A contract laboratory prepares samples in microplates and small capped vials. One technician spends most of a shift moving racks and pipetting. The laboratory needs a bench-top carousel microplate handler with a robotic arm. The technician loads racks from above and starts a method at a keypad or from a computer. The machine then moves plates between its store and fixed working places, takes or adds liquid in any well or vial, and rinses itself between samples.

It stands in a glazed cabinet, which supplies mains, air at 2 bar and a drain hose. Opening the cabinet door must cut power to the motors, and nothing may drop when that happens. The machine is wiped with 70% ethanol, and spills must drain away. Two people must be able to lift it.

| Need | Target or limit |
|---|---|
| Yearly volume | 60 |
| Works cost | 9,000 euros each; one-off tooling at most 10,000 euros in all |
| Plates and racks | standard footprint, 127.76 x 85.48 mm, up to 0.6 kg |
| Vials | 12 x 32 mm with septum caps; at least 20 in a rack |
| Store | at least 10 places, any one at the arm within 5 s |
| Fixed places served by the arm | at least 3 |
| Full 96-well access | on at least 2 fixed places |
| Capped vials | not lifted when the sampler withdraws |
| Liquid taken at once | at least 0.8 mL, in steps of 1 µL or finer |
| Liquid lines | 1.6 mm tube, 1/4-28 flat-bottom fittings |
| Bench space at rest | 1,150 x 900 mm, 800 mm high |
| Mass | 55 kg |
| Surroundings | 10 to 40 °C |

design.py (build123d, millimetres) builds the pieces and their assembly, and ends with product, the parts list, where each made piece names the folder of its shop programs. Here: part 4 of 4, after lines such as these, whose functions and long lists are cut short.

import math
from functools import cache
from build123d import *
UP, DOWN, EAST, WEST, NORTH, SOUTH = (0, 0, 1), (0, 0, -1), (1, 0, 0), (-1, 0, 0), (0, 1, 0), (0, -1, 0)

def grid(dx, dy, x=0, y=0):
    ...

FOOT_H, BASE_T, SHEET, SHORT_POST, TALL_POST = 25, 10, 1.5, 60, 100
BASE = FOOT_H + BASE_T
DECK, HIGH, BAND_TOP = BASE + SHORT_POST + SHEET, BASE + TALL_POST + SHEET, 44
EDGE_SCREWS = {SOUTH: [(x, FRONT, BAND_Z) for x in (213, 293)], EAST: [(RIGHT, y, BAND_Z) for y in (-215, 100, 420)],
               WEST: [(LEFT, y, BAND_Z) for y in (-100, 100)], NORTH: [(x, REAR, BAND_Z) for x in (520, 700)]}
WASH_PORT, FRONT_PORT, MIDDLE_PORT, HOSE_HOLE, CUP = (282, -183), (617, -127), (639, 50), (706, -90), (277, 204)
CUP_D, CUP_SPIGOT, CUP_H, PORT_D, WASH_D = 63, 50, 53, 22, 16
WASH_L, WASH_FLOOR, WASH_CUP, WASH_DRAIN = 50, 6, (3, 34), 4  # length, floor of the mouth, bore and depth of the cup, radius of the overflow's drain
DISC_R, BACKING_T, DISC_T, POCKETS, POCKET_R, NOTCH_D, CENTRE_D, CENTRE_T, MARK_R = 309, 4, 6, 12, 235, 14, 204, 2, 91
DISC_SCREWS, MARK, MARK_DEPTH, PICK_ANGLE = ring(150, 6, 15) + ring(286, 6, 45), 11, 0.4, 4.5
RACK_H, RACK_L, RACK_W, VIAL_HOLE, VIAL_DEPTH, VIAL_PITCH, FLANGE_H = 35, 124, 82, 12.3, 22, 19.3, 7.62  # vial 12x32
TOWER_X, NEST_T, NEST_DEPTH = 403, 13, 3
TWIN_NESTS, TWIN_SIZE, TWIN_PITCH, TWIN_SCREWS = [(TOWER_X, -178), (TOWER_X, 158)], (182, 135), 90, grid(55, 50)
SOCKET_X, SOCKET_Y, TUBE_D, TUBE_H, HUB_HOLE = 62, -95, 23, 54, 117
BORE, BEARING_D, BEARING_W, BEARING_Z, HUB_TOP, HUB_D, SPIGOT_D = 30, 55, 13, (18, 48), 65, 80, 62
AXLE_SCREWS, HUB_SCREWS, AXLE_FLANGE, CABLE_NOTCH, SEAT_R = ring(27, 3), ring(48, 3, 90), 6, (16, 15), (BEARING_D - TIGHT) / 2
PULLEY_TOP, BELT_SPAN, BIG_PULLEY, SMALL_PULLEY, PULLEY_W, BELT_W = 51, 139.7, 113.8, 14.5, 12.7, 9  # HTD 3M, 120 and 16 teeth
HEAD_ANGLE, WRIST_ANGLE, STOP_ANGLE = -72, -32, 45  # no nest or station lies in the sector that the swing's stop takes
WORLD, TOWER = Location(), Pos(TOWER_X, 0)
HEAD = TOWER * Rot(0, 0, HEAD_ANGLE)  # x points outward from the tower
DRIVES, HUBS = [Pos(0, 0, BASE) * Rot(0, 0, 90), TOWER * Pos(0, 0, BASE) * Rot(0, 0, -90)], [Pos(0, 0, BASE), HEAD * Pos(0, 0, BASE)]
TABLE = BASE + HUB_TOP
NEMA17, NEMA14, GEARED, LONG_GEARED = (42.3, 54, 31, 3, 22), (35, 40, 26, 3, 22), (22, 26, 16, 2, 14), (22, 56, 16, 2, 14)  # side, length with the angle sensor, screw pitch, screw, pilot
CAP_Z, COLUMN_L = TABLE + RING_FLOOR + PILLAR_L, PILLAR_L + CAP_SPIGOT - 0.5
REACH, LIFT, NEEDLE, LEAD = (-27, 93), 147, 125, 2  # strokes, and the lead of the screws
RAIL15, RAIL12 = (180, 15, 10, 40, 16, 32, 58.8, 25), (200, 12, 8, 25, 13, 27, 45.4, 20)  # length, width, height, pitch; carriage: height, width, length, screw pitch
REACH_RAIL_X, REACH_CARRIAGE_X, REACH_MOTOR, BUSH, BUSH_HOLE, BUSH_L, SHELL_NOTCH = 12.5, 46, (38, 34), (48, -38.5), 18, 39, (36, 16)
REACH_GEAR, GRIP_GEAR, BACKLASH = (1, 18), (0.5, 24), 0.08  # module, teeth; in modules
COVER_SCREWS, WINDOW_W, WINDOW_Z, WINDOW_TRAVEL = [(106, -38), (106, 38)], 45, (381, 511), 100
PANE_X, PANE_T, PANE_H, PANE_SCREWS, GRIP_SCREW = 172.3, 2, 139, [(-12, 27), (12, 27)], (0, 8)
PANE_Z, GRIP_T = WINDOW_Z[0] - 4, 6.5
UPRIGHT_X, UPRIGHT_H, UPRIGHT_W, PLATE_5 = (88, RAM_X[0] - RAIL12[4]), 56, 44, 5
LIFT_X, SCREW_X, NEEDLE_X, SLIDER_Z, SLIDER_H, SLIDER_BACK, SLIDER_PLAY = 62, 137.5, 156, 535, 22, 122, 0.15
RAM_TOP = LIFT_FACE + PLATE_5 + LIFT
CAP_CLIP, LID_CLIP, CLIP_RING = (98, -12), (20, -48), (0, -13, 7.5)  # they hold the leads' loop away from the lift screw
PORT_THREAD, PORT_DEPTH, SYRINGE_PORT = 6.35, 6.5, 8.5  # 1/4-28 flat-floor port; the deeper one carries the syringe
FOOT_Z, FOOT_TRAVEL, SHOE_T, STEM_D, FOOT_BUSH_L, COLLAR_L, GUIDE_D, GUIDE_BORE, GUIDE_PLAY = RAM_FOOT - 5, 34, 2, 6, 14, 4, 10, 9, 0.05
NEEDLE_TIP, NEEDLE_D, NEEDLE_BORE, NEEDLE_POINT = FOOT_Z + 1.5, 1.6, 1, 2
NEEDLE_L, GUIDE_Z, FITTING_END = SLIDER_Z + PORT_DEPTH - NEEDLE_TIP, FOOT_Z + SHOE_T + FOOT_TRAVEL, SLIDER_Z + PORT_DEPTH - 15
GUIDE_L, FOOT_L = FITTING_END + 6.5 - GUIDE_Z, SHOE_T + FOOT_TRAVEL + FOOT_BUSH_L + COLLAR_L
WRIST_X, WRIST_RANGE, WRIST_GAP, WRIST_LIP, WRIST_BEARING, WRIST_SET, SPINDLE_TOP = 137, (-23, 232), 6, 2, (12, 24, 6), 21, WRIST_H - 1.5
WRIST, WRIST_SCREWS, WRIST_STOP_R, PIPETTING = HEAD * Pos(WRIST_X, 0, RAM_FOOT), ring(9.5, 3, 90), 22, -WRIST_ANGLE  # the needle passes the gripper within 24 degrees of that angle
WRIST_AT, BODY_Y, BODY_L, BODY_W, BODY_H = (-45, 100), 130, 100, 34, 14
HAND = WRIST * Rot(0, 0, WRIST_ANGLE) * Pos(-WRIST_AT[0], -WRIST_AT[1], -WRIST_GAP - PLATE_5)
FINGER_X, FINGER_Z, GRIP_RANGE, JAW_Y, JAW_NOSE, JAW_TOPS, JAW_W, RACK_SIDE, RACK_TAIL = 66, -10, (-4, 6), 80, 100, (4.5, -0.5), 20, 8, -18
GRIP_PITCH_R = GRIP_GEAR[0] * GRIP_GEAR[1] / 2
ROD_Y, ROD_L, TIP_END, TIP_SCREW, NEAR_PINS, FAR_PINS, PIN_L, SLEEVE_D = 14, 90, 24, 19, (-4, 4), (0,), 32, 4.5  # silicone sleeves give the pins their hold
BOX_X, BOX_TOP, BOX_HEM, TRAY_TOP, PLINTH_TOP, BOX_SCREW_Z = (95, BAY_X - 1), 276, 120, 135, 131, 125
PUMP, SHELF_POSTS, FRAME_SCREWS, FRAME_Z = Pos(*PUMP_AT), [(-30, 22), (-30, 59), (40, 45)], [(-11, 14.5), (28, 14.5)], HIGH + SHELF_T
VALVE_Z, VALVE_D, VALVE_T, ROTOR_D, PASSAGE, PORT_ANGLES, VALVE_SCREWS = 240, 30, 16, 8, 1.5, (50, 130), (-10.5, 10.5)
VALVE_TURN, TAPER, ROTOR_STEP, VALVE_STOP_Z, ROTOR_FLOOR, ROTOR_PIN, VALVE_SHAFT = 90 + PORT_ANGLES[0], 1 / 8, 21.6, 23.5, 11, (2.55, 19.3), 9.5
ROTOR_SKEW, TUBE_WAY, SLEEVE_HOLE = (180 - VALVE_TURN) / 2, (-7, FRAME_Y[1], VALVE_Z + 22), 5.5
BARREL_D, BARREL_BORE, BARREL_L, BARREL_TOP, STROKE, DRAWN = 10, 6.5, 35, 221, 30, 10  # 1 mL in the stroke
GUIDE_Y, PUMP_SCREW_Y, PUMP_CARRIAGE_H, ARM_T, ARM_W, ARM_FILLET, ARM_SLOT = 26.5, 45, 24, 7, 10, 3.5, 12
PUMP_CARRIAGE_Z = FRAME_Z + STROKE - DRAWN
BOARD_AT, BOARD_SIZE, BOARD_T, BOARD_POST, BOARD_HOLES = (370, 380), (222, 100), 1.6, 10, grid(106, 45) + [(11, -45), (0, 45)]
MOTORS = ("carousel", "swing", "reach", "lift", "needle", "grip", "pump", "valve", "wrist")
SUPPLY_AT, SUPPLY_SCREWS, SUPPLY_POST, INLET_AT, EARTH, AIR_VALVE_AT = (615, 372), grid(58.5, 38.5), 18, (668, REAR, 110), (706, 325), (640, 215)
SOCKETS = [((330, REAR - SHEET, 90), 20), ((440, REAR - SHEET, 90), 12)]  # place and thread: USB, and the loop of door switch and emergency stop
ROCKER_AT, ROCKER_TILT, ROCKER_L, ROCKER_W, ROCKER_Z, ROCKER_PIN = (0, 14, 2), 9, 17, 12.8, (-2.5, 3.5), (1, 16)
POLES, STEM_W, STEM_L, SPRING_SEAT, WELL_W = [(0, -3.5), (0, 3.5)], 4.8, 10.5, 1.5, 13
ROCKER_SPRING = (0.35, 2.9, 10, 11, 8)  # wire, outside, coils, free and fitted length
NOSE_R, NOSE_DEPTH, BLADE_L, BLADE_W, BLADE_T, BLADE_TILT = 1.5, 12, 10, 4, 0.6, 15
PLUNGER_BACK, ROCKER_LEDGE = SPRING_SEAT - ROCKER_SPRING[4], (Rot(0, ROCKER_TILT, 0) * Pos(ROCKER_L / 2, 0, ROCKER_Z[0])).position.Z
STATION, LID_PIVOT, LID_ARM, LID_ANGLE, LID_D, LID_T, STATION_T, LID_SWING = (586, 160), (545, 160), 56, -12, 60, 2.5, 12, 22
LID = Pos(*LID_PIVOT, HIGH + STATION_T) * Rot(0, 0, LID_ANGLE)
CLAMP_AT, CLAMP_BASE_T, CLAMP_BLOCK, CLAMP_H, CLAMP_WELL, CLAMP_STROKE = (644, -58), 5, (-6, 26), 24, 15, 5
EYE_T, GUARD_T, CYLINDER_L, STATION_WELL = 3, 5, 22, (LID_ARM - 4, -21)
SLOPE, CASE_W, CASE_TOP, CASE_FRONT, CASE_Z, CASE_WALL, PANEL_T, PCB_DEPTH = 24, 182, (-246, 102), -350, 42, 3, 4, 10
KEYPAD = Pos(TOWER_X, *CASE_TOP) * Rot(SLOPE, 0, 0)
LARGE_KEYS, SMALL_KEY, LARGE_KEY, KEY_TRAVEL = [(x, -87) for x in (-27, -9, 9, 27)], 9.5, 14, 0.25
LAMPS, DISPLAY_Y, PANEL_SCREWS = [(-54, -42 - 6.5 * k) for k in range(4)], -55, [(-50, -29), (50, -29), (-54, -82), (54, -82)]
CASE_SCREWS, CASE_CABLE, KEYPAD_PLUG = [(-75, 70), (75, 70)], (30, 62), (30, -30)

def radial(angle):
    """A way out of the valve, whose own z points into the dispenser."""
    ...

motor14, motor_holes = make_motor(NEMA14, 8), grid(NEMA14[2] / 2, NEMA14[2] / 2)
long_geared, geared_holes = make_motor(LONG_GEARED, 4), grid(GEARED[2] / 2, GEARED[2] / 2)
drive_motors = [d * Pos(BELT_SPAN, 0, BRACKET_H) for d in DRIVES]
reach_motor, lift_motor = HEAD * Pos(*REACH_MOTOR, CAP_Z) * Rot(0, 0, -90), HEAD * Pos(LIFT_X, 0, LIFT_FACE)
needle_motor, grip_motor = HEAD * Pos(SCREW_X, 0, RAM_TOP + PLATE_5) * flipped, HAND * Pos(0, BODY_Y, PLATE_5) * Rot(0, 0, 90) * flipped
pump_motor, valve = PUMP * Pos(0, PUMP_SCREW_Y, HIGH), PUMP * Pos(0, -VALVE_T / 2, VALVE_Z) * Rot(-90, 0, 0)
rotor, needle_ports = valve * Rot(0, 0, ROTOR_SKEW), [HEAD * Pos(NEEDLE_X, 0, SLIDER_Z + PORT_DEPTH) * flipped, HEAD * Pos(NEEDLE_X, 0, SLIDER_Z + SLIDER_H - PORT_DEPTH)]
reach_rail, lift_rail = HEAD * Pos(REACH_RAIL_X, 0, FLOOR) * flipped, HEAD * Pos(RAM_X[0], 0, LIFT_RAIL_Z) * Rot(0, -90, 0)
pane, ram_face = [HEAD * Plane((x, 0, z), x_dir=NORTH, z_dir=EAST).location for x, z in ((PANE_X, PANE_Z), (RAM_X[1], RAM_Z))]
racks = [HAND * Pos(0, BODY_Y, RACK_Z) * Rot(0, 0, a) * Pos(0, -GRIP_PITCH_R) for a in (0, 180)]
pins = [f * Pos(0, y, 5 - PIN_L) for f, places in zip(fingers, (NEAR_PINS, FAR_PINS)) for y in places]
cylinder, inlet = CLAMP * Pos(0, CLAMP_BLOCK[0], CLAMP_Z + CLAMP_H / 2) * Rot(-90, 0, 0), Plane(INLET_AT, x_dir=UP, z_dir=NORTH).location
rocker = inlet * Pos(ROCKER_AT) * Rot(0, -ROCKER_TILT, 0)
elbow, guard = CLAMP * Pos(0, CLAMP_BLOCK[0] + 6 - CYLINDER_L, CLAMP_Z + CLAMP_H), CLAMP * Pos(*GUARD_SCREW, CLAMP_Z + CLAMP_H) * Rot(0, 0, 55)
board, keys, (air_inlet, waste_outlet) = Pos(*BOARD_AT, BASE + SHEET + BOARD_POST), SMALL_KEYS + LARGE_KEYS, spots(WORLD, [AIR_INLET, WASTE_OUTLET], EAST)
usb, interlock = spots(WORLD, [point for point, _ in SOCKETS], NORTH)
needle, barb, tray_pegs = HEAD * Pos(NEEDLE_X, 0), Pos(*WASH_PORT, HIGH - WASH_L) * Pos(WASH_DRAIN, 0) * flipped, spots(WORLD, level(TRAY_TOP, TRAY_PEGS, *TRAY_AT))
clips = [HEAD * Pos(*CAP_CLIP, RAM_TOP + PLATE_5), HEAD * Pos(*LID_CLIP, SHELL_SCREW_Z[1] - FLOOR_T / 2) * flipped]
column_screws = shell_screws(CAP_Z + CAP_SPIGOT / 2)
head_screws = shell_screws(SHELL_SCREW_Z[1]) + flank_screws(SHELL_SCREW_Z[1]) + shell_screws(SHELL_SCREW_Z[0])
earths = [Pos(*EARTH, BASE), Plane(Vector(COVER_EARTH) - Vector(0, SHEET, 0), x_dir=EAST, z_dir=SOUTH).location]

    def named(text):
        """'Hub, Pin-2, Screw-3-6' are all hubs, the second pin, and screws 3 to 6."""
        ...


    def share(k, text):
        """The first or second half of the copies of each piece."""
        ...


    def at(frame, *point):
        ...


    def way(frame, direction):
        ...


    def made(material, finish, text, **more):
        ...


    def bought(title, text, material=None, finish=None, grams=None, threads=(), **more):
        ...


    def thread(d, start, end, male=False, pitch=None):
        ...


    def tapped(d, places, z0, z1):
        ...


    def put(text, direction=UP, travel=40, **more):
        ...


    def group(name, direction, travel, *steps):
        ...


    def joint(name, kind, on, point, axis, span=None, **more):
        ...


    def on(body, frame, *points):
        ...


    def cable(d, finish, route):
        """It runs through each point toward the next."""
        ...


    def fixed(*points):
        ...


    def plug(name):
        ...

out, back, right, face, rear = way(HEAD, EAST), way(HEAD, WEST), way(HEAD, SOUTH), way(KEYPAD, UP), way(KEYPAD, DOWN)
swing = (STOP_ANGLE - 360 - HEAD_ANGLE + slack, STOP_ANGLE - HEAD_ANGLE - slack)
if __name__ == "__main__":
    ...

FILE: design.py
    belt_ratio, screw_ratio, reach_ratio, grip_ratio = 120 / 16, LEAD / 360, math.radians(math.prod(REACH_GEAR) / 2), math.radians(GRIP_PITCH_R)
    plunge, opened, lifted = (DRAWN - STROKE, DRAWN), {"grip motor": GRIP_RANGE[1] / grip_ratio}, lambda drop: {"lift motor": drop / screw_ratio}

    def aim(point, tool_x):
        """Swing and reach that bring the wrist or the needle over a point."""
        arm = Vector(point) - TOWER.position
        return {"swing motor": ((math.degrees(math.atan2(arm.Y, arm.X)) - HEAD_ANGLE - swing[0]) % 360 + swing[0]) * belt_ratio, "reach motor": (arm.length - tool_x) / reach_ratio}

    def over(place):
        """Swing, reach and wrist that hold the gripper over a pocket."""
        arm = aim((place * Pos(*WRIST_AT)).position, WRIST_X)
        return arm | {"wrist": (place.orientation.Z - arm["swing motor"] / belt_ratio - HEAD_ANGLE - WRIST_ANGLE - WRIST_RANGE[0]) % 360 + WRIST_RANGE[0]}

    # The gripper serves the carousel and the four twin nests (the rear right one 15 off centre, to clear the waste cup); the long nest, between column and clamp, is the needle's, which works from radius 129 to 249.
    # Jaws and body pass 23 above the pins' ends: a rack is lifted between full racks, and a flat plate from whichever side has no rack.
    pick = over(Rot(0, 0, PICK_ANGLE) * Pos(POCKET_R, 0) * Rot(0, 0, 180)) | {"carousel motor": PICK_ANGLE * belt_ratio}
    front_nest = over(Pos(*TWIN_NESTS[0]) * Pos(-TWIN_PITCH / 2, 0) * Rot(0, 0, -90))
    pins_z, pipetting = pins[0].position.Z, {"wrist": PIPETTING}
    rack_drop, nest_drop = pins_z - (TABLE + BACKING_T + RACK_H - 11), pins_z - (DECK + NEST_T + 6)
    key_names, detents = named("Small key, Stop key, Large key"), [named(f"Rocker plunger-{k}, Contact blade-{k}") for k in (1, 2)]
    aluminium, sheet, steel, acetal, white, blue = "aluminium 6061-T6", "aluminium 5052-H32", "stainless steel 304", "acetal (POM)", "#eef0f4 paint", "#1450a0 paint"
    stepper14 = "lead screw stepper motor 14 x 34 with angle sensor, Tr8 x 2, {} long, 0.18 N m, 1 A"
    grip22 = "geared can-stack stepper motor with angle sensor, 22 x 26, spur 1:100, D shaft 4, 0.25 N m, 0.3 A"  # stalled, it squeezes with 21 N at most
    valve22 = "geared stepper motor with angle sensor, 22 x 56, planetary 1:100, D shaft 4, 0.45 N m, 0.3 A"
    wrist22 = "geared stepper motor with angle sensor, 22 x 56, strain wave 1:100, no backlash, D shaft 4, 0.6 N m, 0.35 A"
    rail15, rail12 = "profile rail and carriage miniature 15, long, 180 long, 6.37 kN", "profile rail and carriage miniature 12, long, 200 long, 3.72 kN"
    stepper17, plain14 = "stepper motor NEMA 17 x 48 with angle sensor, D shaft 5, 0.55 N m, 1.3 A", "stepper motor NEMA 14 x 34 with angle sensor, D shaft 5, 0.18 N m, 1 A"
    holes14, tact = tapped(3, motor_holes, 0, -4.5), "tact switch 6 x 6, 7 high, SMD, 3.5 N, travel 0.25"
    mains = "mains inlet IEC C14 with two-pole switch and fuse T2A, 250 V, snap-in; plungers sprung by wire {} x {}, {} coils, free length {}, 0.9 N/mm".format(*ROCKER_SPRING)
    air = "compact air cylinder, bore 12, stroke 5, spring return, 6 bar"  # fed at 2 bar

    # Cables leave the plinth by its front and end holes, and reach the head through the axle and the cable bush
    front_way, end_way = fixed((TOWER_X, 335, 66), (TOWER_X, 305, 64)), fixed((484, 355, 66), (506, 355, 66))
    column_way = front_way + fixed((392, 90, 43), (TOWER_X, 40, 42), (TOWER_X, 14, 42), (TOWER_X, 2, 50), (TOWER_X, 0, 70), (TOWER_X, 0, 120))
    head_way = column_way + on("swing", HEAD, (12, -42, 220), (*BUSH, CAP_Z - 25), (*BUSH, CAP_Z), (*BUSH, CAP_Z + BUSH_L + 3))
    cap_way, lid_way = [on(body, clip * Pos(CLIP_RING), (-12, 0, 0), (12, 0, 0)) for body, clip in zip(("lift", "reach"), clips)]
    ram_way = head_way + on("reach", HEAD, (10, -38, 460), (-12, -35, 670)) + lid_way + on("lift", HEAD, (62, -32, 620)) + cap_way
    foot_way = ram_way + on("lift", HEAD, (140, -24, 555), (142, -23, 420))
    pump_way, aisle = fixed((290, 400, 110)), front_way + fixed((335, 260, 45), (300, 150, 45))
    terminals = [(SUPPLY_AT[0] + 71, SUPPLY_AT[1] + y, BASE + SUPPLY_POST + 16) for y in (30, 20, 10, -10, -20)]
    tabs, tags = on("frame", inlet, (-7, 5, -24), (7, 5, -24), (0, -16, -24)), [on("frame", e, (0, 14, 20), (0, 10, 0.8)) for e in earths]
    ports = [on("frame", valve, *[radial(a) * r + Vector(0, 0, VALVE_T / 2) for r in (22, 27)]) for a in PORT_ANGLES]

    leads = {"carousel": aisle + fixed((100, 180, 45), (0, 180, 42), (0, BELT_SPAN + 21, 42)), "swing": aisle + fixed((300, -100, 45), (360, -180, 42), (TOWER_X, -180, 42), (TOWER_X, -BELT_SPAN - 21, 42)),
             "reach": column_way + on("swing", reach_motor, (35, 0, -45), (17.5, 0, -28)), "lift": head_way + on("reach", lift_motor, (-8, -35, -6), (0, -17.5, -28)),
             "needle": ram_way + on("lift", needle_motor, (-10, 27, -40), (0, 17.5, -28)),
             "wrist": foot_way + on("lift", HEAD, (149, -23, 392), (149, -14, 387), (144, -11, 387)),
             "grip": foot_way + on("lift", HEAD, (145, -23, 365), (152, -23, 335), (160, -24, 322)) + on("wrist", grip_motor, (0, -11, -12)),
             "pump": pump_way + on("frame", pump_motor, (10, 35, -28), (0, 17.5, -28)), "valve": pump_way + on("frame", PUMP, (60, 50, 220), (11, 35, VALVE_Z)),
             "keypad": aisle + fixed((300, -160, 50), (420, -205, 60), (TOWER_X + CASE_CABLE[0], -226, CASE_CABLE[1]), (TOWER_X + CASE_CABLE[0], -246, CASE_CABLE[1]))
             + on("frame", KEYPAD, (*KEYPAD_PLUG, -24), (*KEYPAD_PLUG, -PCB_DEPTH - BOARD_T)),
             "carousel home": aisle + fixed((110, 10, 44), (72, 0, 44)), "swing home": aisle + fixed((310, -30, 42), (365, -72, 42)) + on("frame", HUBS[1], (66, -9, 7)),
             "air": front_way + fixed((500, 270, 55), (600, 230, 48), (AIR_VALVE_AT[0] - 16, AIR_VALVE_AT[1], 44)),
             "computer": on("frame", usb, (0, 0, -30), (0, 0, -16)), "interlock": on("frame", interlock, (0, 0, -30), (0, 0, -16))}
    leads |= {f"{name} angle": plug(name)[::-1] for name in MOTORS}  # the sensor's cores join the motor's lead at its plug
    click, wet = [[0, 0.6], [0.15, 3.5], [0.2, 2.2], [KEY_TRAVEL, 5]], ("Needle, Needle foot, Needle slider, Needle fitting, Fitting, Inlet filter, Valve body, Valve rotor, Syringe cap, Syringe seal, "
                                                                       "Syringe barrel, Piston, Piston ring, Waste cup, Wash tube, Wash well, Drain barb, Waste outlet")

    def act(name, joint_name, end, grip, point, by, curve):
        return {"act": name, "joint": joint_name, "from": 0, "to": end, "grip": grip, "at": list(point), "hold": "Base plate-1", "by": by, "curve": curve, "source": "worked"}

    def drive(k):
        mine, side = lambda text: share(k, text), way(HUBS[k], EAST)
        return [*group(f"hub {k + 1}", UP, 80, put(mine("Hub")), put(f"Bearing inner ring-{2 * k + 1}, Bearing outer ring-{2 * k + 1}", DOWN, 20), put(mine("Bearing spacer")),
                       put(f"Bearing inner ring-{2 * k + 2}, Bearing outer ring-{2 * k + 2}", UP, 25), put(mine("Hub pulley"), DOWN), put(mine("Hub pulley screw"), side), put(mine("Flag pin"), side)),
                put(mine("Lock nut")),
                *group(f"drive {k + 1}", UP, 40, put(mine("Motor bracket")), put(mine("Drive motor, Drive shaft"), DOWN, 70), put(mine("Drive motor screw")), put(mine("Motor pulley")),
                       put(mine("Motor pulley screw"), way(DRIVES[k], EAST), 10)),
                put(mine("Bracket screw")), {"put": named(mine("Belt")), "in_place": "wound"}]

    product = {
        "name": "Carousel microplate handler with robotic arm",
        "yearly": 60,
        "pieces": {  # set screws, the plunger's nuts and the pillars are fitted with thread lock
            **made(aluminium, "aluminium", "Base plate, Twin nest, Long nest, Tower plate, Foot ring, Head floor, Upright, Lift plate, Ram cap, Pump shelf, Station plate, Clamp block, Backing disc, Wrist spindle, Bottle tray"),
            **made(aluminium, "aluminium", "Hub", threads=tapped(6, HUB_SCREWS, HUB_TOP, PULLEY_TOP)), **made(aluminium, "aluminium", "Pillar", threads=[thread(6, (0, 0, -2), (0, 0, -26), True)]),
            **made("stainless steel 316", "stainless steel", "Syringe cap", threads=[thread(PORT_THREAD, (0, 0, 4), (0, 0, 10), True)]),
            **made("PTFE", "white plastic", "Valve body", threads=[thread(PORT_THREAD, (0, VALVE_D / 2, VALVE_T / 2), (0, VALVE_D / 2 - SYRINGE_PORT, VALVE_T / 2))]),
            **made(aluminium, "#776f6b aluminium", "Pocket disc"), **made(aluminium, "#8f9092 aluminium", "Column cap, Pump frame"),
            **made(aluminium, "#141416 aluminium", "Ram, Wrist plate, Wrist block, Window plate"), **made(sheet, "#141416 aluminium", "Ram front, Ram apron"),
            **made(aluminium, white, "Column, Head lid, Gripper lid, Gripper body"),
            **made(sheet, white, "Carousel housing, Deck cover, Corner cover, Front cover, Middle cover, Rear cover, Power cover, Tray cover, Dispenser box, Head shell, Head cover"), **made(sheet, "#202226 paint", "Dispenser back"),
            **made(sheet, blue, "Front band, Left band, Centre plate"), **made("steel DC01", blue, "Plinth"), **made("steel DC01", "zinc steel", "Motor bracket"),
            **made("stainless steel 303", "stainless steel", "Axle", threads=[thread(BORE, (0, 0, 61), (0, 0, 70), True)]),
            **made("stainless steel 303", "stainless steel", "Reach pinion, Gripper pinion, Reach rack, Gripper rack, Near jaw, Far jaw, Near tip, Far tip, Cable bush, Bearing spacer, Foot bush, Foot collar"),
            **made(steel, "stainless steel", "Station lid, Clamp eye, Needle sleeve, Foot spring, Valve spring"), **made("stainless steel 316", "stainless steel", "Needle, Wash well"),
            **made(acetal, "black plastic", "Vial rack, Needle slider, Pump carriage, Clamp base"),
            **made("PP", "#e4e6e2 plastic", "Waste cup, Wash tube"), **made("PTFE", "white plastic", "Piston"), **made("PEEK", "#c9b99b plastic", "Valve rotor, Needle foot"),
            **made("PA12", white, "Keypad case, Keypad panel"), **made("PA12", "black plastic", "Window guide"), **made("PA12", "#123a7c paint", "Head trim, Window grip, Small key"), **made("PA12", "#6d83a8 paint", "Large key"),
            "Stop key": {"folder": "large_key", "material": "PA12", "finish": "#b8707a paint"},
            **made("PETG", "clear", "Window, Clamp guard"), **made("borosilicate glass 3.3", "clear", "Syringe barrel"),
            **made("FR4", "green plastic", "Controller board, Keypad board"),
            **bought("ISO4762 M3x4", "Tip screw"), **bought("ISO4762 M3x6", "Grip stop"), **bought("ISO4762 M3x8", "Lift nut screw, Reach motor screw"), **bought("ISO4762 M3x10", "Reach rail screw, Lift rail screw, Head screw, Nut screw"), **bought("ISO4762 M3x12", "Ram cap screw"),
            **bought("ISO4762 M3x16", "Reach rack screw, Lift carriage screw, Frame screw"), **bought("ISO4762 M3x20", "Reach carriage screw"), **bought("ISO4762 M3x25", "Sensor screw, Air valve screw"),
            **bought("ISO4762 M3x30", "Cylinder screw"), **bought("ISO4762 M4x6", "Clip screw"), **bought("ISO4762 M4x8", "Lift stop, Earth screw"), **bought("ISO4762 M4x10", "Bracket screw"),
            **bought("ISO4762 M4x16", "Shelf screw, Clamp screw"), **bought("ISO4762 M4x20", "Station peg", finish="blackened steel"), **bought("ISO4762 M5x16", "Foot screw, Axle screw"),
            **bought("ISO7380 M3x6", "Drive motor screw, Window screw, Board screw, Tray screw"), **bought("ISO7380 M3x8", "Edge screw, Shell screw, Ram front screw, Plinth screw, Face screw"), **bought("ISO7380 M3x10", "Guard screw"),
            **bought("ISO7380 M3x12", "Window grip screw"), **bought("ISO7380 M3x25", "Valve screw"), **bought("ISO7380 M4x10", "Cover screw, Disc screw"),
            **bought("ISO7380 M6x25", "Centre screw"), **bought("ISO10642 M2x8", "Grip motor screw, Wrist motor screw"), **bought("ISO10642 M2x14", "Valve motor screw"),
            **bought("ISO10642 M3x8", "Lift motor screw, Needle motor screw"), **bought("ISO10642 M3x12", "Pump motor screw, Jaw screw"), **bought("ISO10642 M3x30", "Supply screw"),
            **bought("ISO10642 M3x18", "Gripper body screw"), **bought("ISO10642 M3x10", "Gripper lid screw"), **bought("ISO10642 M4x40", "Wrist block screw"), **bought("ISO10642 M4x16", "Lift plate screw, Upright screw"), **bought("ISO10642 M4x20", "Deck screw"),
            **bought("ISO10642 M5x30", "Cap screw"), **bought("ISO4026 M3x3", "Gripper pinion screw, Rod screw"), **bought("ISO4026 M3x4", "Motor pulley screw, Reach pinion screw, Wrist spindle screw"),
            **bought("ISO4026 M4x4", "Column screw"), **bought("ISO2338 2x10", "Rotor pin"), **bought("ISO2338 4x12", "Wrist limit"), **bought("ISO4026 M5x8", "Hub pulley screw"), **bought("TAPPING 2.9x9.5", "Case screw"), **bought("TAPPING 2.9x13", "Panel screw"),
            **bought("ISO2338 3x32", "Finger pin"), **bought("ISO2338 3x24", "Valve stop"), **bought("ISO2338 6x10", "Wrist stop"), **bought("ISO2338 5x90", "Finger rod"), **bought("ISO2338 6x24", "Flag pin"),
            **bought("ISO2338 6x70", "Guide rod"), **bought("ISO2338 8x36", "Swing stop"), **bought("DIN137 M5", "Wave washer"), **bought("BEARING 6006", "Bearing inner ring, Bearing outer ring"),
            **bought("BEARING 6901", "Wrist inner ring, Wrist outer ring"), **bought("ROD M3x45", "Plunger rod"), **bought("ISO4032 M3", "Plunger nut"), **bought("CLINCH M3", "Clinch nut, Tray nut"),
            **bought("self-adhesive PU foam strip with a flocked face, 15 x 3.5 x 2", "Window pad", "foam", "black foam", 0.02), **bought("self-adhesive felt pad 20 x 4", "Brake pad", "felt", "grey felt", 0.4),
            **bought("nylon P-clip 12, 10 wide, M4", "Cable clip", "pa6", "black plastic", 1), **bought("aluminium spacer 6 x 3.2 x 18", "Supply spacer", "aluminium", "aluminium", 1),
            **bought("ORING 7x1", "Syringe seal", "rubber EPDM", "black rubber"), **bought("ORING 4.5x1", "Piston ring", "rubber EPDM", "black rubber"), **bought("shaft circlip DIN 471 12 x 1, groove 11.5 x 1.1", "Circlip", "spring steel", "blackened steel", 0.5),
            **bought("silicone tube 2.5 x 4.2, 12 long", "Finger sleeve", "silicone", "#3c3c3e rubber", 0.1), **bought("rubber cap for rod 6, 8 x 7.5", "Clamp pad", "rubber", "black rubber", 0.3),
            **bought("push-in rubber grommet for a 30 mm hole, 30 x 24, 1.5 mm panel", "Plinth grommet", "rubber", "black rubber", 4, flexible=True),
            **bought("push-in rubber grommet for an 8 mm hole, 8 x 5, 1.5 mm panel", "Hose grommet", "rubber", "black rubber", 0.4, flexible=True),
            **bought("rubber sleeve grommet for hole 5.5, 11 long", "Tube grommet", "rubber", "black rubber", 0.2),
            **bought("serrated lock washer DIN 6798 A 4.3", "Earth washer", "spring steel", "zinc steel", 0.1),
            **bought("rubber foot 30 x 25 with steel washer", "Foot", "rubber", "black rubber", 18),
            **{name: entry for title, d, h in (("Board post", 3, BOARD_POST), ("Short post", 4, SHORT_POST), ("Tall post", 4, TALL_POST)) for name, entry in bought(
                f"male-female hexagon standoff M{d} x {h} + {2 * d}, brass", title, "brass", "brass", h * d * d / 46, [thread(d, (0, 0, 0), (0, 0, -2 * d), True), *tapped(d, [(0, 0)], h, h - 3 * d + 1)]).items()},
            **bought("face-hole lock nut M30 x 1.5, 50 x 7, thread lock", "Lock nut", "steel", "blackened steel", 60, tapped(BORE, [(0, 0)], 0, 7)),
            **bought("toothed pulley HTD 3M, 120 teeth, for belt 9, bore 80", "Hub pulley", "aluminium", "aluminium", 230, [thread(5, (48, 0, -PULLEY_W - 4), (HUB_D / 2, 0, -PULLEY_W - 4))]),
            **bought("toothed pulley HTD 3M, 16 teeth, for belt 9, bore 5", "Motor pulley", "aluminium", "aluminium", 7, [thread(3, (6, 0, -PULLEY_W - 3.5), (2.5, 0, -PULLEY_W - 3.5))]),
            **bought("timing belt round-tooth 3 mm, 9 wide, endless, 501 long, 167 teeth", "Belt", "rubber", "black rubber", 9, flexible=True),
            **bought(stepper17, "Drive motor", "laminated steel", "black paint", 380, tapped(3, grid(NEMA17[2] / 2, NEMA17[2] / 2), 0, -4.5)), **bought(stepper17, "Drive shaft", "steel", "steel", 4.6),
            **bought(plain14, "Reach motor", "laminated steel", "black paint", 170, holes14), **bought(plain14, "Reach shaft", "steel", "steel", 4.3),
            **{name: entry for axis, length in (("Lift", 200), ("Needle", 170), ("Pump", 75)) for name, entry in (
                bought(stepper14.format(length), f"{axis} motor", "laminated steel", "black paint", 180, holes14)
                | bought(stepper14.format(length), f"{axis} screw", steel, "rolled steel", 0.35 * length, [thread(8, (0, 0, 3), (0, 0, length), True, LEAD)])).items()},
            **bought("flanged lead screw nut Tr8 x 2", "Lead nut", "brass", "brass", 14, [thread(8, (0, 0, 0), (0, 0, 15), pitch=LEAD)]),
            **{name: entry for axis, title, grams in (("Grip", grip22, 40), ("Valve", valve22, 110), ("Wrist", wrist22, 110)) for name, entry in (
                bought(title, f"{axis} motor", steel, "stainless steel", grams, tapped(2, geared_holes, 0, -4.5)) | bought(title, f"{axis} shaft", steel, "stainless steel", 2)).items()},
            **bought(rail15, "Reach rail", "bearing steel", "ground steel", 186), **bought(rail15, "Reach carriage", "bearing steel", "ground steel", 92, tapped(3, grid(RAIL15[7] / 2, RAIL15[7] / 2), RAIL15[4], RAIL15[4] - 4)),
            **bought(rail12, "Lift rail", "bearing steel", "ground steel", 130), **bought(rail12, "Lift carriage", "bearing steel", "ground steel", 54, tapped(3, grid(RAIL12[7] / 2, RAIL12[7] / 2), RAIL12[4], RAIL12[4] - 3.5)),
            **bought("inductive sensor, block 31 x 18 x 18, 24 V, NPN, range 5", "Home sensor", "PBT", "black plastic", 20),
            **bought("flangeless fitting 1/4-28 with ferrule, for tube 1.6", "Fitting", "ETFE", "white plastic", 1, [thread(PORT_THREAD, (0, 0, 1.8), (0, 0, 8), True)]),
            **bought("flangeless fitting 1/4-28 with ferrule, knurled head 9, for tube 1.6", "Needle fitting", "PEEK", "#c9b99b plastic", 1, [thread(PORT_THREAD, (0, 0, 1.8), (0, 0, 8), True)]),
            **bought("hose barb M5 with sealing face, for hose 6 x 4", "Drain barb", "PP", "white plastic", 0.3, [thread(5, (0, 0, 0), (0, 0, -4), True)]),
            **bought("bulkhead union M10, for hose 6 x 4", "Waste outlet", "PP", "white plastic", 2, [thread(10, (0, 0, 0), (0, 0, -18), True)]),
            **{name: entry for kind, title, (_, d) in zip(("USB", "Interlock"), ("panel socket USB-B with lead, M20 x 1", "round panel socket M12 x 1, 2 poles, 24 V 2 A"), SOCKETS) for name, entry in (
                bought(title, f"{kind} socket", "brass", "nickel", d, [thread(d, (0, 0, 0), (0, 0, -16), True, 1)])
                | bought(f"panel nut M{d} x 1", f"{kind} nut", "brass", "nickel", d / 6, [thread(d, (0, 0, 0), (0, 0, 3), pitch=1)])).items()},
            **bought("solvent inlet filter, 10 um, for tube 1.6", "Inlet filter", "stainless steel 316", "stainless steel", 15),
            **bought("shoulder screw 5 x 3.2, M4, thread lock", "Lid pivot", steel, "stainless steel", 3, [thread(4, (0, 0, 0), (0, 0, -8), True)]),
            **bought(air, "Air cylinder", "aluminium", "aluminium", 30, [thread(5, (0, -12, 6 - CYLINDER_L), (0, -7, 6 - CYLINDER_L))]), **bought(air, "Cylinder rod", steel, "stainless steel", 6),
            **bought("push-in elbow M5, for hose 4", "Elbow", "PBT", "black plastic", 4, [thread(5, (0, 0, 0), (0, 0, -4), True)]), **bought("push-in elbow M5, for hose 4", "Elbow collar", "POM", "#e8622a plastic", 0.2),
            **bought("solenoid valve 3/2, 24 V 2 W, push-in 4, 8 bar", "Air valve", "aluminium", "black plastic", 40),
            **bought("character display 20 x 2, serial, 5 V 0.2 W", "Display", "glass", "#1b1450 plastic", 25), **bought("light pipe 5 x 2.5 x 8", "Light pipe", "PC", "#3a3f48 plastic", 0.1),
            **bought(tact, "Key switch", "pa6", "black plastic", 0.25), **bought(tact, "Switch plunger", "pom", "grey plastic", 0.06),
            **bought("enclosed power supply 24 V 150 W, 6.5 A, 159 x 97 x 30", "Power supply", "aluminium", "aluminium", 480, tapped(3, SUPPLY_SCREWS, 0, 3)),
            **bought(mains, "Mains inlet", "pa6", "black plastic", 27), **bought(mains, "Mains rocker", "pc", "red plastic", 1.5), **bought("ring terminal M4", "Earth tag", "copper", "tin", 0.7), **bought("ISO4032 M4", "Earth nut"),
            **bought(mains, "Rocker plunger", "pom", "white plastic", 0.06), **bought(mains, "Contact blade", "brass", "brass", 0.2), **bought(mains, "Rocker spring", "spring steel", "steel", 0.07),
            **bought("rubber edge liner 10 x 1, 44 long", "Axle grommet", "rubber", "black rubber", 0.5),
            **bought("power relay, coil 24 V 0.4 W, two normally open contacts 8 A at 30 V DC, 29 x 12.7 x 15.7", "Motor relay", "PBT", "black plastic", 13),  # its coil is in the door loop
            **bought("bulkhead push-in union M10, for hose 4", "Air inlet", "brass", "nickel", 12, [thread(10, (0, 0, 0), (0, 0, -18), True)]), **bought("ISO4035 M10x1", "Bulkhead nut")},
        "bodies": {
            "frame": ["Base plate-1"],
            "carousel": named(share(0, "Hub, Bearing outer ring, Flag pin, Hub pulley, Hub pulley screw") + ", Backing disc, Pocket disc, Disc screw, Centre plate, Centre screw"),
            "swing": named(share(1, "Hub, Bearing outer ring, Flag pin, Hub pulley, Hub pulley screw")
                           + ", Foot ring, Pillar, Column, Column cap, Cap screw, Column screw, Cable bush, Reach motor, Reach motor screw, Reach carriage, Reach carriage screw"),
            **{name: named(share(k, "Drive shaft, Motor pulley, Motor pulley screw")) for k, name in enumerate(("carousel motor", "swing motor"))},
            "reach motor": named("Reach shaft, Reach pinion, Reach pinion screw"),
            "reach": named("Reach rail, Reach rail screw, Head floor, Reach rack, Reach rack screw, Upright, Upright screw, Lift plate, Lift plate screw, Lift motor, Lift motor screw, Lift carriage, "
                           "Lift carriage screw, Head shell, Head lid, Head cover, Shell screw, Window guide, Window pad, Head trim, Head screw, Cable clip-2, Clip screw-2"),
            "window": named("Window, Window plate, Window grip, Window screw, Window grip screw"),
            "lift": named("Lift rail, Lift rail screw, Ram, Lift stop, Ram front, Ram apron, Ram front screw, Ram cap, Ram cap screw, Needle motor, Needle motor screw, Lead nut-1, Lift nut screw, "
                          "Wrist plate, Wrist motor, Wrist motor screw, Wrist block, Wrist block screw, Wrist outer ring, Wrist limit, Cable clip-1, Clip screw-1"),
            "wrist": named("Wrist shaft, Wrist spindle, Wrist spindle screw, Wrist inner ring, Circlip, Gripper lid, Gripper lid screw, Wrist stop, Grip motor, Grip motor screw, Gripper body, Gripper body screw"),
            "needle": named("Needle slider, Needle, Needle fitting, Needle sleeve, Foot bush, Foot spring, Fitting-1, Lead nut-2, Nut screw-1-2"), "foot": named("Needle foot, Foot collar"),
            "grip motor": named("Grip shaft, Gripper pinion, Gripper pinion screw"),
            "near jaw": named(share(0, "Gripper rack, Grip stop, Jaw screw, Finger rod, Rod screw, Tip screw") + ", Near jaw, Near tip, Finger pin-1-2, Finger sleeve-1-2"),
            "far jaw": named(share(1, "Gripper rack, Grip stop, Jaw screw, Finger rod, Rod screw, Tip screw") + ", Far jaw, Far tip, Finger pin-3, Finger sleeve-3"),
            "plunger": named("Pump carriage, Lead nut-3, Nut screw-3-4, Piston, Piston ring, Plunger rod, Plunger nut"), "valve": named("Valve rotor, Rotor pin, Valve spring, Valve shaft"),
            **{name: named(copy) for name, copy in (("lift motor", "Lift screw"), ("needle motor", "Needle screw"), ("pump motor", "Pump screw"), ("rack", "Vial rack"), ("cup", "Waste cup"),
                                                    ("tube", "Wash tube"), ("lid", "Station lid"), ("clamp", "Cylinder rod, Clamp pad"), ("mains", "Mains rocker, Rocker spring"),
                                                    ("pole 1", "Rocker plunger-1"), ("pole 2", "Rocker plunger-2"))},
            **{f"key {k}": [name, f"Switch plunger-{k}"] for k, name in enumerate(key_names, 1)}},
        "joins": [[a, b, kind] for first, second, kind in (
            ("Swing stop", "Base plate", "press"), ("Flag pin", "Hub", "press"), ("Bearing outer ring-1-2", "Hub-1", "press"), ("Bearing outer ring-3-4", "Hub-2", "press"),
            ("Bearing inner ring-1-2", "Axle-1", "press"), ("Bearing inner ring-3-4", "Axle-2", "press"),  # a push fit, which the lock nut draws against the spacer
            ("Wrist outer ring", "Wrist block", "press"), ("Wrist stop", "Gripper lid", "press"), ("Valve stop", "Pump frame", "press"), ("Clinch nut", "Plinth", "press"),
            ("Tray nut", "Tray cover", "press"), ("Wrist limit", "Wrist block", "press"), ("Cable bush", "Column cap", "press"), ("Rotor pin", "Valve rotor", "press"), ("Foot collar", "Needle foot", "press"),
            ("Foot bush, Needle fitting", "Needle sleeve", "crimp"), ("Window pad", "Window guide", "glue"), ("Brake pad", "Carousel housing", "glue"),
            ("Circlip", "Wrist spindle", "snap"), ("Plinth grommet", "Plinth", "snap"), ("Hose grommet", "Middle cover", "snap"),
            ("Finger sleeve", "Finger pin", "press"), ("Clamp pad", "Cylinder rod", "press"), ("Tube grommet", "Pump frame", "press"),
            ("Axle grommet", "Axle-2", "glue"), ("Guide rod", "Pump shelf", "press"), ("Finger rod", "Near tip, Far tip", "press"), ("Finger pin", "Near tip, Near tip, Far tip", "press"),
            ("Syringe barrel", "Syringe cap", "glue"), ("Small key, Stop key, Large key", "Switch plunger", "press"), ("Light pipe", "Keypad panel", "glue"),
            ("Window guide", "Head cover", "glue"),
            ("Needle", "Needle fitting", "crimp"),  # the fitting's ferrule squeezes the needle, and lets go when it is unscrewed
            ("Key switch, Display", "Keypad board", "solder"), ("Motor relay", "Controller board", "solder"), ("Mains inlet", "Power cover", "snap"), ("Bottle tray", "Tray cover", "rests"),
            ("Inlet filter", "Dispenser box", "rests"), ("Wash well", "Corner cover", "glue")) for a, b in zip(named(first), named(second) * len(keys + LAMPS))],
        "joints": [
            joint("carousel motor", "hinge", "frame", at(drive_motors[0], 0, 0, 0), UP), joint("carousel", "hinge", "frame", (0, 0, TABLE), UP),
            joint("swing motor", "hinge", "frame", at(drive_motors[1], 0, 0, 0), UP, [a * belt_ratio for a in swing]), joint("swing", "hinge", "frame", (TOWER_X, 0, TABLE), UP, swing),
            joint("reach motor", "hinge", "swing", at(reach_motor, 0, 0, 0), UP, [s / reach_ratio for s in REACH], after=pipetting), joint("reach", "slide", "swing", at(reach_rail, 0, 0, 0), out, REACH),
            joint("lift motor", "hinge", "reach", at(lift_motor, 0, 0, 0), UP, (0, LIFT / screw_ratio), after=pick | opened),
            joint("lift", "slide", "reach", at(lift_rail, 0, 0, 0), UP, (-LIFT, 0)),
            joint("needle motor", "hinge", "lift", at(needle_motor, 0, 0, 0), UP, (0, NEEDLE / screw_ratio), after=pipetting), joint("needle", "slide", "lift", at(HEAD, SCREW_X, 0, SLIDER_Z), UP, (-NEEDLE, 0)),
            joint("foot", "slide", "needle", at(needle, 0, 0, FOOT_Z), UP, (0, FOOT_TRAVEL)),
            joint("wrist", "hinge", "lift", at(WRIST, 0, 0, 0), UP, WRIST_RANGE, after={"reach motor": REACH[1] / reach_ratio}),  # with the head drawn in, the fingers meet the column first
            joint("grip motor", "hinge", "wrist", at(grip_motor, 0, 0, 0), UP, [s / grip_ratio for s in GRIP_RANGE]),
            *[joint(name, "slide", "wrist", at(rack, 0, 0, 0), way(rack, EAST), GRIP_RANGE) for name, rack in zip(("near jaw", "far jaw"), racks)],
            joint("pump motor", "hinge", "frame", at(pump_motor, 0, 0, 0), UP, [-s / screw_ratio for s in plunge[::-1]]), joint("plunger", "slide", "frame", at(PUMP, 0, GUIDE_Y, PUMP_CARRIAGE_Z), UP, plunge),
            joint("valve", "hinge", "frame", at(valve, 0, 0, 0), NORTH, (0, VALVE_TURN), holds_by=named("Valve motor, Valve shaft")),
            joint("window", "slide", "reach", at(pane, 0, 0, 0), UP, (0, WINDOW_TRAVEL), holds_by=named("Window pad-1, Window")),
            joint("lid", "hinge", "frame", at(LID, 0, 0, 0), UP, (0, LID_SWING), holds_by=named("Wave washer, Station lid")),
            joint("clamp", "slide", "frame", at(cylinder, 0, 0, 0), NORTH, (0, CLAMP_STROKE)), joint("mains", "hinge", "frame", at(rocker, 0, 0, 0), way(inlet, NORTH), (0, 2 * ROCKER_TILT), holds_by=detents[0]),
            *[joint(f"pole {k}", "slide", "mains", at(rocker, *p, -NOSE_DEPTH), way(rocker, UP), (0, 1)) for k, p in enumerate(POLES, 1)],
            joint("rack", "slide", "carousel", (POCKET_R, 0, TABLE), UP, (0, 20), loose=True), joint("cup", "slide", "frame", (*CUP, DECK), UP, (0, 20), loose=True),
            joint("tube", "slide", "frame", (TOWER_X - SOCKET_X, SOCKET_Y, DECK), UP, (0, 15), loose=True),
            *[joint(f"key {k}", "slide", "frame", at(KEYPAD, *p, 0), rear, (0, KEY_TRAVEL)) for k, p in enumerate(keys, 1)]],
        "springs": [{"copy": "Foot spring-1", "from": ["needle", at(needle, 0, 0, FITTING_END)], "to": ["foot", at(needle, 0, 0, FOOT_Z + FOOT_L)]},
                    *[{"copy": f"Rocker spring-{k}", "from": ["mains", at(rocker, *p, SPRING_SEAT)], "to": [f"pole {k}", at(rocker, *p, PLUNGER_BACK)]} for k, p in enumerate(POLES, 1)]],
        "followers": [{"joint": f"pole {k}", "between": pair, "toward": -1} for k, pair in enumerate(detents, 1)],
        # Every motor reports its angle, so a slip, a jam or a missing plate is noticed. Carousel and swing count turns from a home sensor, the other axes from a stop that they touch at low current.
        "stops": [{"joint": name, "at": value, "between": named(pair)} for name, values, pair in (
            ("swing", swing, "Flag pin-2, Swing stop"), ("reach", REACH, "Head floor, Cable bush"), ("lift", [0], "Lift stop, Head floor"), ("lift", [-LIFT], "Ram cap, Lift plate"),
            ("needle", (-NEEDLE, 0), "Needle slider, Ram"), ("near jaw", GRIP_RANGE, "Grip stop-1, Gripper lid"), ("far jaw", GRIP_RANGE, "Grip stop-2, Gripper lid"),
            ("plunger", plunge[:1], "Pump carriage, Pump shelf"), ("plunger", plunge[1:], "Piston, Syringe cap"), ("window", [0], "Window grip, Head cover"), ("window", [WINDOW_TRAVEL], "Window, Window guide"),
            ("foot", [0], "Foot collar, Foot bush"), ("foot", [FOOT_TRAVEL], "Needle foot, Foot bush"), ("mains", (0, 2 * ROCKER_TILT), "Mains rocker, Mains inlet"),
            ("wrist", WRIST_RANGE[:1], "Wrist stop, Wrist limit-1"), ("wrist", WRIST_RANGE[1:], "Wrist stop, Wrist limit-2"), ("valve", (0, VALVE_TURN), "Valve rotor, Valve stop"), ("lid", [0], "Station lid, Station peg-1"), ("lid", [LID_SWING], "Station lid, Station peg-2")) for value in values],
        "couples": [
            *[{"follows": name, "drive": name + " motor", "between": [f"Hub pulley-{k}", f"Motor pulley-{k}"], "belt": f"Belt-{k}", "ratio": 1 / belt_ratio} for k, name in ((1, "carousel"), (2, "swing"))],
            *[{"follows": name, "drive": motor, "ratio": ratio, "between": named(pair)} for name, motor, ratio, pair in (
                ("reach", "reach motor", reach_ratio, "Reach rack, Reach pinion"), ("lift", "lift motor", -screw_ratio, "Lead nut-1, Lift screw"),
                ("needle", "needle motor", -screw_ratio, "Lead nut-2, Needle screw"), ("plunger", "pump motor", -screw_ratio, "Lead nut-3, Pump screw"),
                ("near jaw", "grip motor", grip_ratio, "Gripper rack-1, Gripper pinion"), ("far jaw", "grip motor", grip_ratio, "Gripper rack-2, Gripper pinion"))]],
        "order": [
            put("Base plate"), put("Foot", DOWN), put("Foot screw", DOWN), put("Swing stop, Axle, Home sensor, Supply spacer, Earth tag-1, Air valve"), put("Earth washer-1, Power supply"), put("Axle grommet", NORTH, 30),
            put("Axle screw, Sensor screw, Earth screw-1, Air valve screw"), put("Supply screw", DOWN, 32), *drive(0), *drive(1),
            *group("plinth", UP, 40, put("Plinth"), put("Clinch nut-1-5", NORTH, 10), put("Clinch nut-6-8, Plinth grommet-1", SOUTH, 10), put("Plinth grommet-2", EAST, 10)),
            put("Short post, Tall post, Board post"), *group("controller", UP, 110, put("Controller board"), put("Motor relay")), put("Board screw"), put("USB socket, Interlock socket", NORTH, 20), put("USB nut, Interlock nut", SOUTH, 20),
            put("Carousel housing", UP, 80), put("Brake pad"),
            *group("pump", UP, 60, put("Pump shelf"), put("Pump motor, Pump screw", DOWN, 90), put("Pump motor screw"), put("Guide rod"),
                   group("carriage", UP, 80, put("Pump carriage"), put("Lead nut-3"), put("Nut screw-3-4")),
                   group("pump face", UP, 90, put("Pump frame"), group("rotor", NORTH, 30, put("Valve motor, Valve shaft"), group("plug", SOUTH, 20, put("Valve rotor"), put("Valve spring", NORTH, 20), put("Rotor pin", way(rotor, NORTH), 15))),
                         put("Valve motor screw, Tube grommet, Face screw", SOUTH), put("Valve stop"),
                         group("valve", SOUTH, 30, put("Valve body"), *[put(f"Fitting-{k}", way(valve, radial(a)), 20) for k, a in enumerate(PORT_ANGLES, 2)]),
                         put("Valve screw", SOUTH),
                         group("syringe", DOWN, 12, put("Syringe cap"), put("Syringe seal", DOWN), put("Syringe barrel", DOWN), group("piston", DOWN, 45, put("Piston"), put("Piston ring", UP, 5), put("Plunger rod", DOWN), put("Plunger nut-1", DOWN)))),
                   put("Frame screw, Plunger nut-2", DOWN)),
            put("Shelf screw"), put("Front band", (1, -1, 0)), put("Left band", WEST),
            *group("deck", UP, 80, put("Deck cover"),
                   group("keypad", SOUTH, 20, put("Keypad case"),
                         group("keys", face, 30, put("Keypad board"), put("Key switch, Switch plunger", face), put("Display, Small key, Stop key, Large key", face), put("Keypad panel", face), put("Light pipe", face)),
                         put("Panel screw", rear, 70)),
                   put("Case screw", NORTH)),
            put("Twin nest, Long nest, Tower plate"), put("Deck screw"), put("Corner cover", UP, 110), *group("wash", UP, 70, put("Wash well"), put("Drain barb", DOWN)),
            *group("waste", UP, 110, put("Front cover"), put("Waste outlet", EAST), put("Bulkhead nut-2", WEST)), *group("air", UP, 110, put("Rear cover"), put("Air inlet", EAST), put("Bulkhead nut-1", WEST)),
            *group("clamp station", UP, 110, put("Middle cover"), put("Clamp base, Hose grommet"), put("Clamp eye"), put("Clamp block"), put("Clamp screw", DOWN),
                   group("cylinder", SOUTH, 40, put("Air cylinder, Cylinder rod"), put("Clamp pad", NORTH)),
                   put("Cylinder screw", SOUTH), put("Elbow, Elbow collar"), put("Clamp guard"), put("Guard screw")),
            *group("power", UP, 120, put("Power cover"), put("Mains inlet, Mains rocker, Rocker spring, Rocker plunger, Contact blade, Earth screw-2", NORTH), put("Earth tag-2", SOUTH),
                   put("Earth washer-2", SOUTH), put("Earth nut", SOUTH)),
            put("Cover screw"), *[put(f"Edge screw-{span}", side) for span, side in zip(("1-2", "3-5", "6-7", "8-9"), EDGE_SCREWS)],
            put("Station plate"), put("Station peg"), put("Station lid"), put("Wave washer"), put("Lid pivot"),
            *group("tray", UP, 40, put("Tray cover"), put("Tray nut", DOWN), put("Tray screw")), put("Dispenser box", SOUTH, 130), put("Dispenser back", NORTH), put("Plinth screw-1-5", SOUTH, 10), put("Plinth screw-6-8", NORTH),
            put("Backing disc"), put("Pocket disc"), put("Centre plate"), put("Disc screw, Centre screw"), put("Foot ring"), put("Pillar"), put("Column", UP, 230),
            *group("cap", UP, 50, put("Column cap"), put("Cable bush"),
                   group("reach drive", DOWN, 40, put("Reach motor, Reach shaft"), put("Reach pinion"), put("Reach pinion screw", right, 10)), put("Reach motor screw"),
                   group("floor", UP, 40, put("Head floor"), put("Reach rail, Reach carriage", DOWN), put("Reach rail screw-1-3, Reach rail screw-5", DOWN),
                         put("Reach rail screw-4", DOWN, aside={"Reach carriage-1": way(HEAD, (-REACH[1], 0, 0))}), put("Reach rack", DOWN), put("Reach rack screw"), put("Upright"), put("Upright screw", DOWN)),
                   put("Reach carriage screw", DOWN)),
            put("Cap screw"), *[put(f"Column screw-{k}", way(HEAD, side), 10) for k, (_, side) in enumerate(column_screws, 1)],
            *group("ram", out, 90, put("Ram"), put("Lift rail, Lift carriage", back), put("Lift rail screw-2-4", back), put("Lift rail screw-1", back, aside={"Lift carriage-1": [0, 0, LIFT / 2]}),
                   group("slider", out, 50, put("Needle slider"), put("Lead nut-2, Fitting-1"), put("Nut screw-1-2")), put("Lift stop", right, 12),
                   group("wrist", DOWN, 70, put("Wrist block"), put("Wrist limit", DOWN), put("Wrist inner ring-1, Wrist outer ring-1"), put("Wrist inner ring-2, Wrist outer ring-2"), put("Wrist spindle", DOWN), put("Circlip"),
                         group("wrist drive", UP, 40, put("Wrist plate"), put("Wrist motor, Wrist shaft"), put("Wrist motor screw", DOWN)), put("Wrist spindle screw", back, 30)),
                   put("Wrist block screw", DOWN, 45),
                   group("needle", DOWN, 245, put("Needle sleeve"), put("Needle fitting"), put("Foot spring", DOWN, 190),
                         group("foot", DOWN, 25, put("Needle foot"), put("Foot bush", UP, 20), put("Foot collar", UP, 10)), put("Needle", UP, 245)),
                   put("Ram front, Ram apron", out), put("Ram front screw", out)),
            put("Lift carriage screw", back, 20),
            *group("lift drive", UP, 60, put("Lift plate"), put("Lift motor, Lift screw", DOWN, 210), put("Lift motor screw")), put("Lift plate screw"),
            *group("needle drive", UP, 210, put("Ram cap"), put("Needle motor, Needle screw", UP, 210), put("Needle motor screw", DOWN), put("Lead nut-1"), put("Lift nut screw"), put("Cable clip-1"), put("Clip screw-1")), put("Ram cap screw"),
            put("Head shell", UP, 380), *[put(f"Shell screw-{k}", way(HEAD, head_screws[k - 1][1])) for k in (7, 8)], *group("top", UP, 40, put("Head lid"), put("Cable clip-2", DOWN), put("Clip screw-2", DOWN)),
            *group("cover", out, 140, put("Head cover"), group("guide", back, 40, put("Window guide"), put("Window pad", out)), put("Window", DOWN, 170), put("Window plate", back), put("Window screw, Window grip", out), put("Window grip screw", out)),
            *[put(f"Shell screw-{k}", way(HEAD, side)) for k, (_, side) in enumerate(head_screws[:6], 1)],
            put("Head trim", DOWN, 60), put("Head screw", DOWN, 90),
            *group("gripper drive", DOWN, 40, put("Gripper lid"), put("Wrist stop"), put("Grip motor, Grip shaft"), put("Grip motor screw", DOWN), put("Gripper pinion", DOWN), put("Gripper pinion screw", way(HAND, NORTH), 10)),
            put("Gripper lid screw", DOWN),
            *group("fingers", DOWN, 30, put("Gripper body"), put("Gripper rack"), put("Near jaw, Far jaw", DOWN), put("Jaw screw", DOWN), put("Finger rod", way(HAND, SOUTH)), put("Rod screw"),
                   put("Near tip, Far tip", way(HAND, SOUTH)), put("Tip screw"), put("Finger pin", DOWN), put("Finger sleeve", DOWN)),
            put("Gripper body screw", DOWN), put("Grip stop", UP, 20), put("Vial rack, Waste cup, Wash tube, Bottle tray, Inlet filter")],

        "show": [{"move": move, "seconds": seconds} for move, seconds in (
            (pick | opened, 0.7), (lifted(rack_drop), 0.5), ({"grip motor": (RACK_L / 2 + SLEEVE_D / 2 - FINGER_X) / grip_ratio}, 0.2),
            (lifted(rack_drop - 20) | {"rack": 20}, 0.3), (lifted(rack_drop) | {"rack": 0}, 0.3), (opened, 0.2), (lifted(0), 0.4),
            (front_nest | {"carousel motor": 90 * belt_ratio}, 0.8), (lifted(nest_drop), 0.4), (lifted(0), 0.4),
            (aim(WASH_PORT, NEEDLE_X) | pipetting, 0.4), (lifted(FOOT_Z - NEEDLE + FOOT_TRAVEL - HIGH + WASH_FLOOR) | {"needle motor": (NEEDLE - FOOT_TRAVEL) / screw_ratio, "pump motor": -plunge[0] / screw_ratio}, 0.6),
            ({"needle motor": NEEDLE / screw_ratio, "foot": FOOT_TRAVEL, "valve": VALVE_TURN}, 0.4), ({"pump motor": -plunge[1] / screw_ratio}, 0.5))],
        "cables": [
            *[cable(2.5, "black rubber", plug(name) + route) for name, route in leads.items()],
            *[cable(2, colour, fixed(t, (t[0], t[1], 92), (535, 355, 90)) + end_way[::-1] + plug("supply")[::-1]) for t, colour in zip(terminals[3:], ("red rubber", "black rubber"))],
            *[cable(2.5, colour, [tab] + fixed((t[0] - 8, t[1], 95), t)) for tab, t, colour in zip(tabs, terminals, ("brown rubber", "blue rubber"))],
            *[cable(2.5, "green rubber", start + tags[0]) for start in (tabs[2:] + fixed((700, 390, 100)), fixed(terminals[2], (700, 370, 85)), tags[1][::-1] + fixed((707, 380, 90)))],
            cable(1.6, "white plastic", ports[0] + fixed((222, 312, 280), (255, 358, BOX_TOP + 6), (283, 365, BOX_TOP + 5.5))),
            cable(1.6, "white plastic", ports[1] + on("frame", PUMP * Pos(TUBE_WAY), (0, -15, 0), (0, 5, 0)) + on("frame", PUMP, (30, 35, 262), (90, 60, 200)) + ram_way + on("lift", HEAD, (135, -26, 615), (155, -8, 630), (159.5, 0, RAM_TOP + PLATE_5))
                  + on("needle", needle_ports[1], (0, 0, 15))),
            cable(4, "#1b9cc9 plastic", on("frame", elbow, (14, 0, 9), (35, 0, 8)) + fixed((703, -86, HIGH + 24), (*HOSE_HOLE, HIGH + 2), (*HOSE_HOLE, HIGH - 15), (680, 100, 50), (670, AIR_VALVE_AT[1] - 3, 44))),
            cable(4, "#1b9cc9 plastic", on("frame", air_inlet, (0, 0, -18), (0, 0, -30)) + fixed((690, 228, 50), (670, AIR_VALVE_AT[1] + 3, 44))),
            cable(6, "white plastic", on("frame", barb, (0, 0, 6), (0, 0, 16)) + fixed((305, -190, 64), (500, -195, 62)) + on("frame", waste_outlet, (0, 0, -50), (0, 0, -18)))],
        "carries": [{"on": ["Backing disc-1"], "newtons": 62}],
        "spec": {
            "size": [1030, 800, 710], "grams": 49000, "volts": 230, "watts": 120, "wetted": named(wet), "meets": ["water", "ethanol"], "range_c": [10, 40],
            "mates": [["Backing disc-1", "SBS nest"], ["Twin nest-1", "SBS nest"], ["Long nest-1", "SBS nest"], ["Vial rack-1", "SBS plate"], ["Vial rack-1", "vial 12x32 hole"], ["Valve body-1", "1/4-28 port"]],
            "work": [{"drive": motor, "by": "motor", "out": name, "travel": travel, "newtons": load, "rated": rated} for motor, name, travel, load, rated in (
                ("swing motor", "swing", swing[1] - swing[0], 500, 550), ("reach motor", "reach", REACH[1] - REACH[0], 8, 180), ("lift motor", "lift", LIFT, 30, 110), ("needle motor", "needle", NEEDLE, 15, 45),
                ("grip motor", "near jaw", GRIP_RANGE[1] - GRIP_RANGE[0], 15, 250), ("pump motor", "plunger", STROKE, 15, 110), ("carousel motor", "carousel", 360 / belt_ratio, 1000, 550))],  # the carousel turns without end: its travel is for one turn of the motor
            "flows": [*[{"of": "water", "bar": 2, "in": at(valve, *(radial(port) * 7 + Vector(0, 0, VALVE_T / 2))), "out": at(PUMP, 0, 0, BARREL_TOP - 2),
                         "open": {"valve": turn}, "shut": {"valve": VALVE_TURN - turn}, "bore": 1.4} for port, turn in zip(PORT_ANGLES, (0, VALVE_TURN))],
                      {"of": "water", "bar": 2, "in": at(needle_ports[1], 0, 0, -1), "out": at(HEAD, NEEDLE_X, 0, NEEDLE_TIP + 1), "bore": 0.9},
                      {"of": "water", "bar": 0.01, "in": (*WASH_PORT, HIGH - WASH_FLOOR - 2), "out": at(barb, 0, 0, 10), "bore": 2}],
            "acts": [
                act("switch on", "mains", 2 * ROCKER_TILT, "Mains rocker-1", at(rocker, ROCKER_L / 2 - 1, 0, ROCKER_Z[1]), named("Rocker spring") + detents,
                    [[0, 5], [7, 4.2], [9, 1.3], [11, -1.3], [18, -2.2]]),
                act("lift", "rack", 20, "Vial rack-1", (POCKET_R, 0, TABLE + 30), [], [[0, 4.1], [20, 4.1]]),
                {"act": "tube from hole", "mate": "vial 12x32", "hold": "Vial rack-1", "by": [], "curve": [[0, 0.05], [VIAL_DEPTH, 0.05]], "source": "worked"},
                {"act": "plate in nest", "mate": "SBS plate", "hold": "Twin nest-1", "by": [], "curve": [[0, 1], [NEST_DEPTH, 1]], "source": "worked"},
                act("key press", "key 1", KEY_TRAVEL, key_names[0], at(KEYPAD, *keys[0], 1.5), ["bought switch's dome"], click),
                act("slide the window up", "window", WINDOW_TRAVEL, "Window grip-1", at(pane, 15, 10, PANE_T + GRIP_T), [named(f"Window, {pad}") for pad in named("Window pad")], [[0, 5], [2, 4.5], [WINDOW_TRAVEL, 4.5]]),
                act("swing the station lid", "lid", LID_SWING, "Station lid-1", at(LID, LID_ARM, -LID_D / 2, LID_T / 2), ["Wave washer-1"], [[0, 0.6], [2, 0.5], [LID_SWING, 0.5]]),
                act("lift the waste cup", "cup", 20, "Waste cup-1", (*CUP, DECK + CUP_H - 10), [], [[0, 0.3], [20, 0.3]]),
                act("lift the wash tube", "tube", 15, "Wash tube-1", (TOWER_X - SOCKET_X, SOCKET_Y, DECK + TUBE_H - 8), [], [[0, 0.07], [15, 0.07]])]},
    }
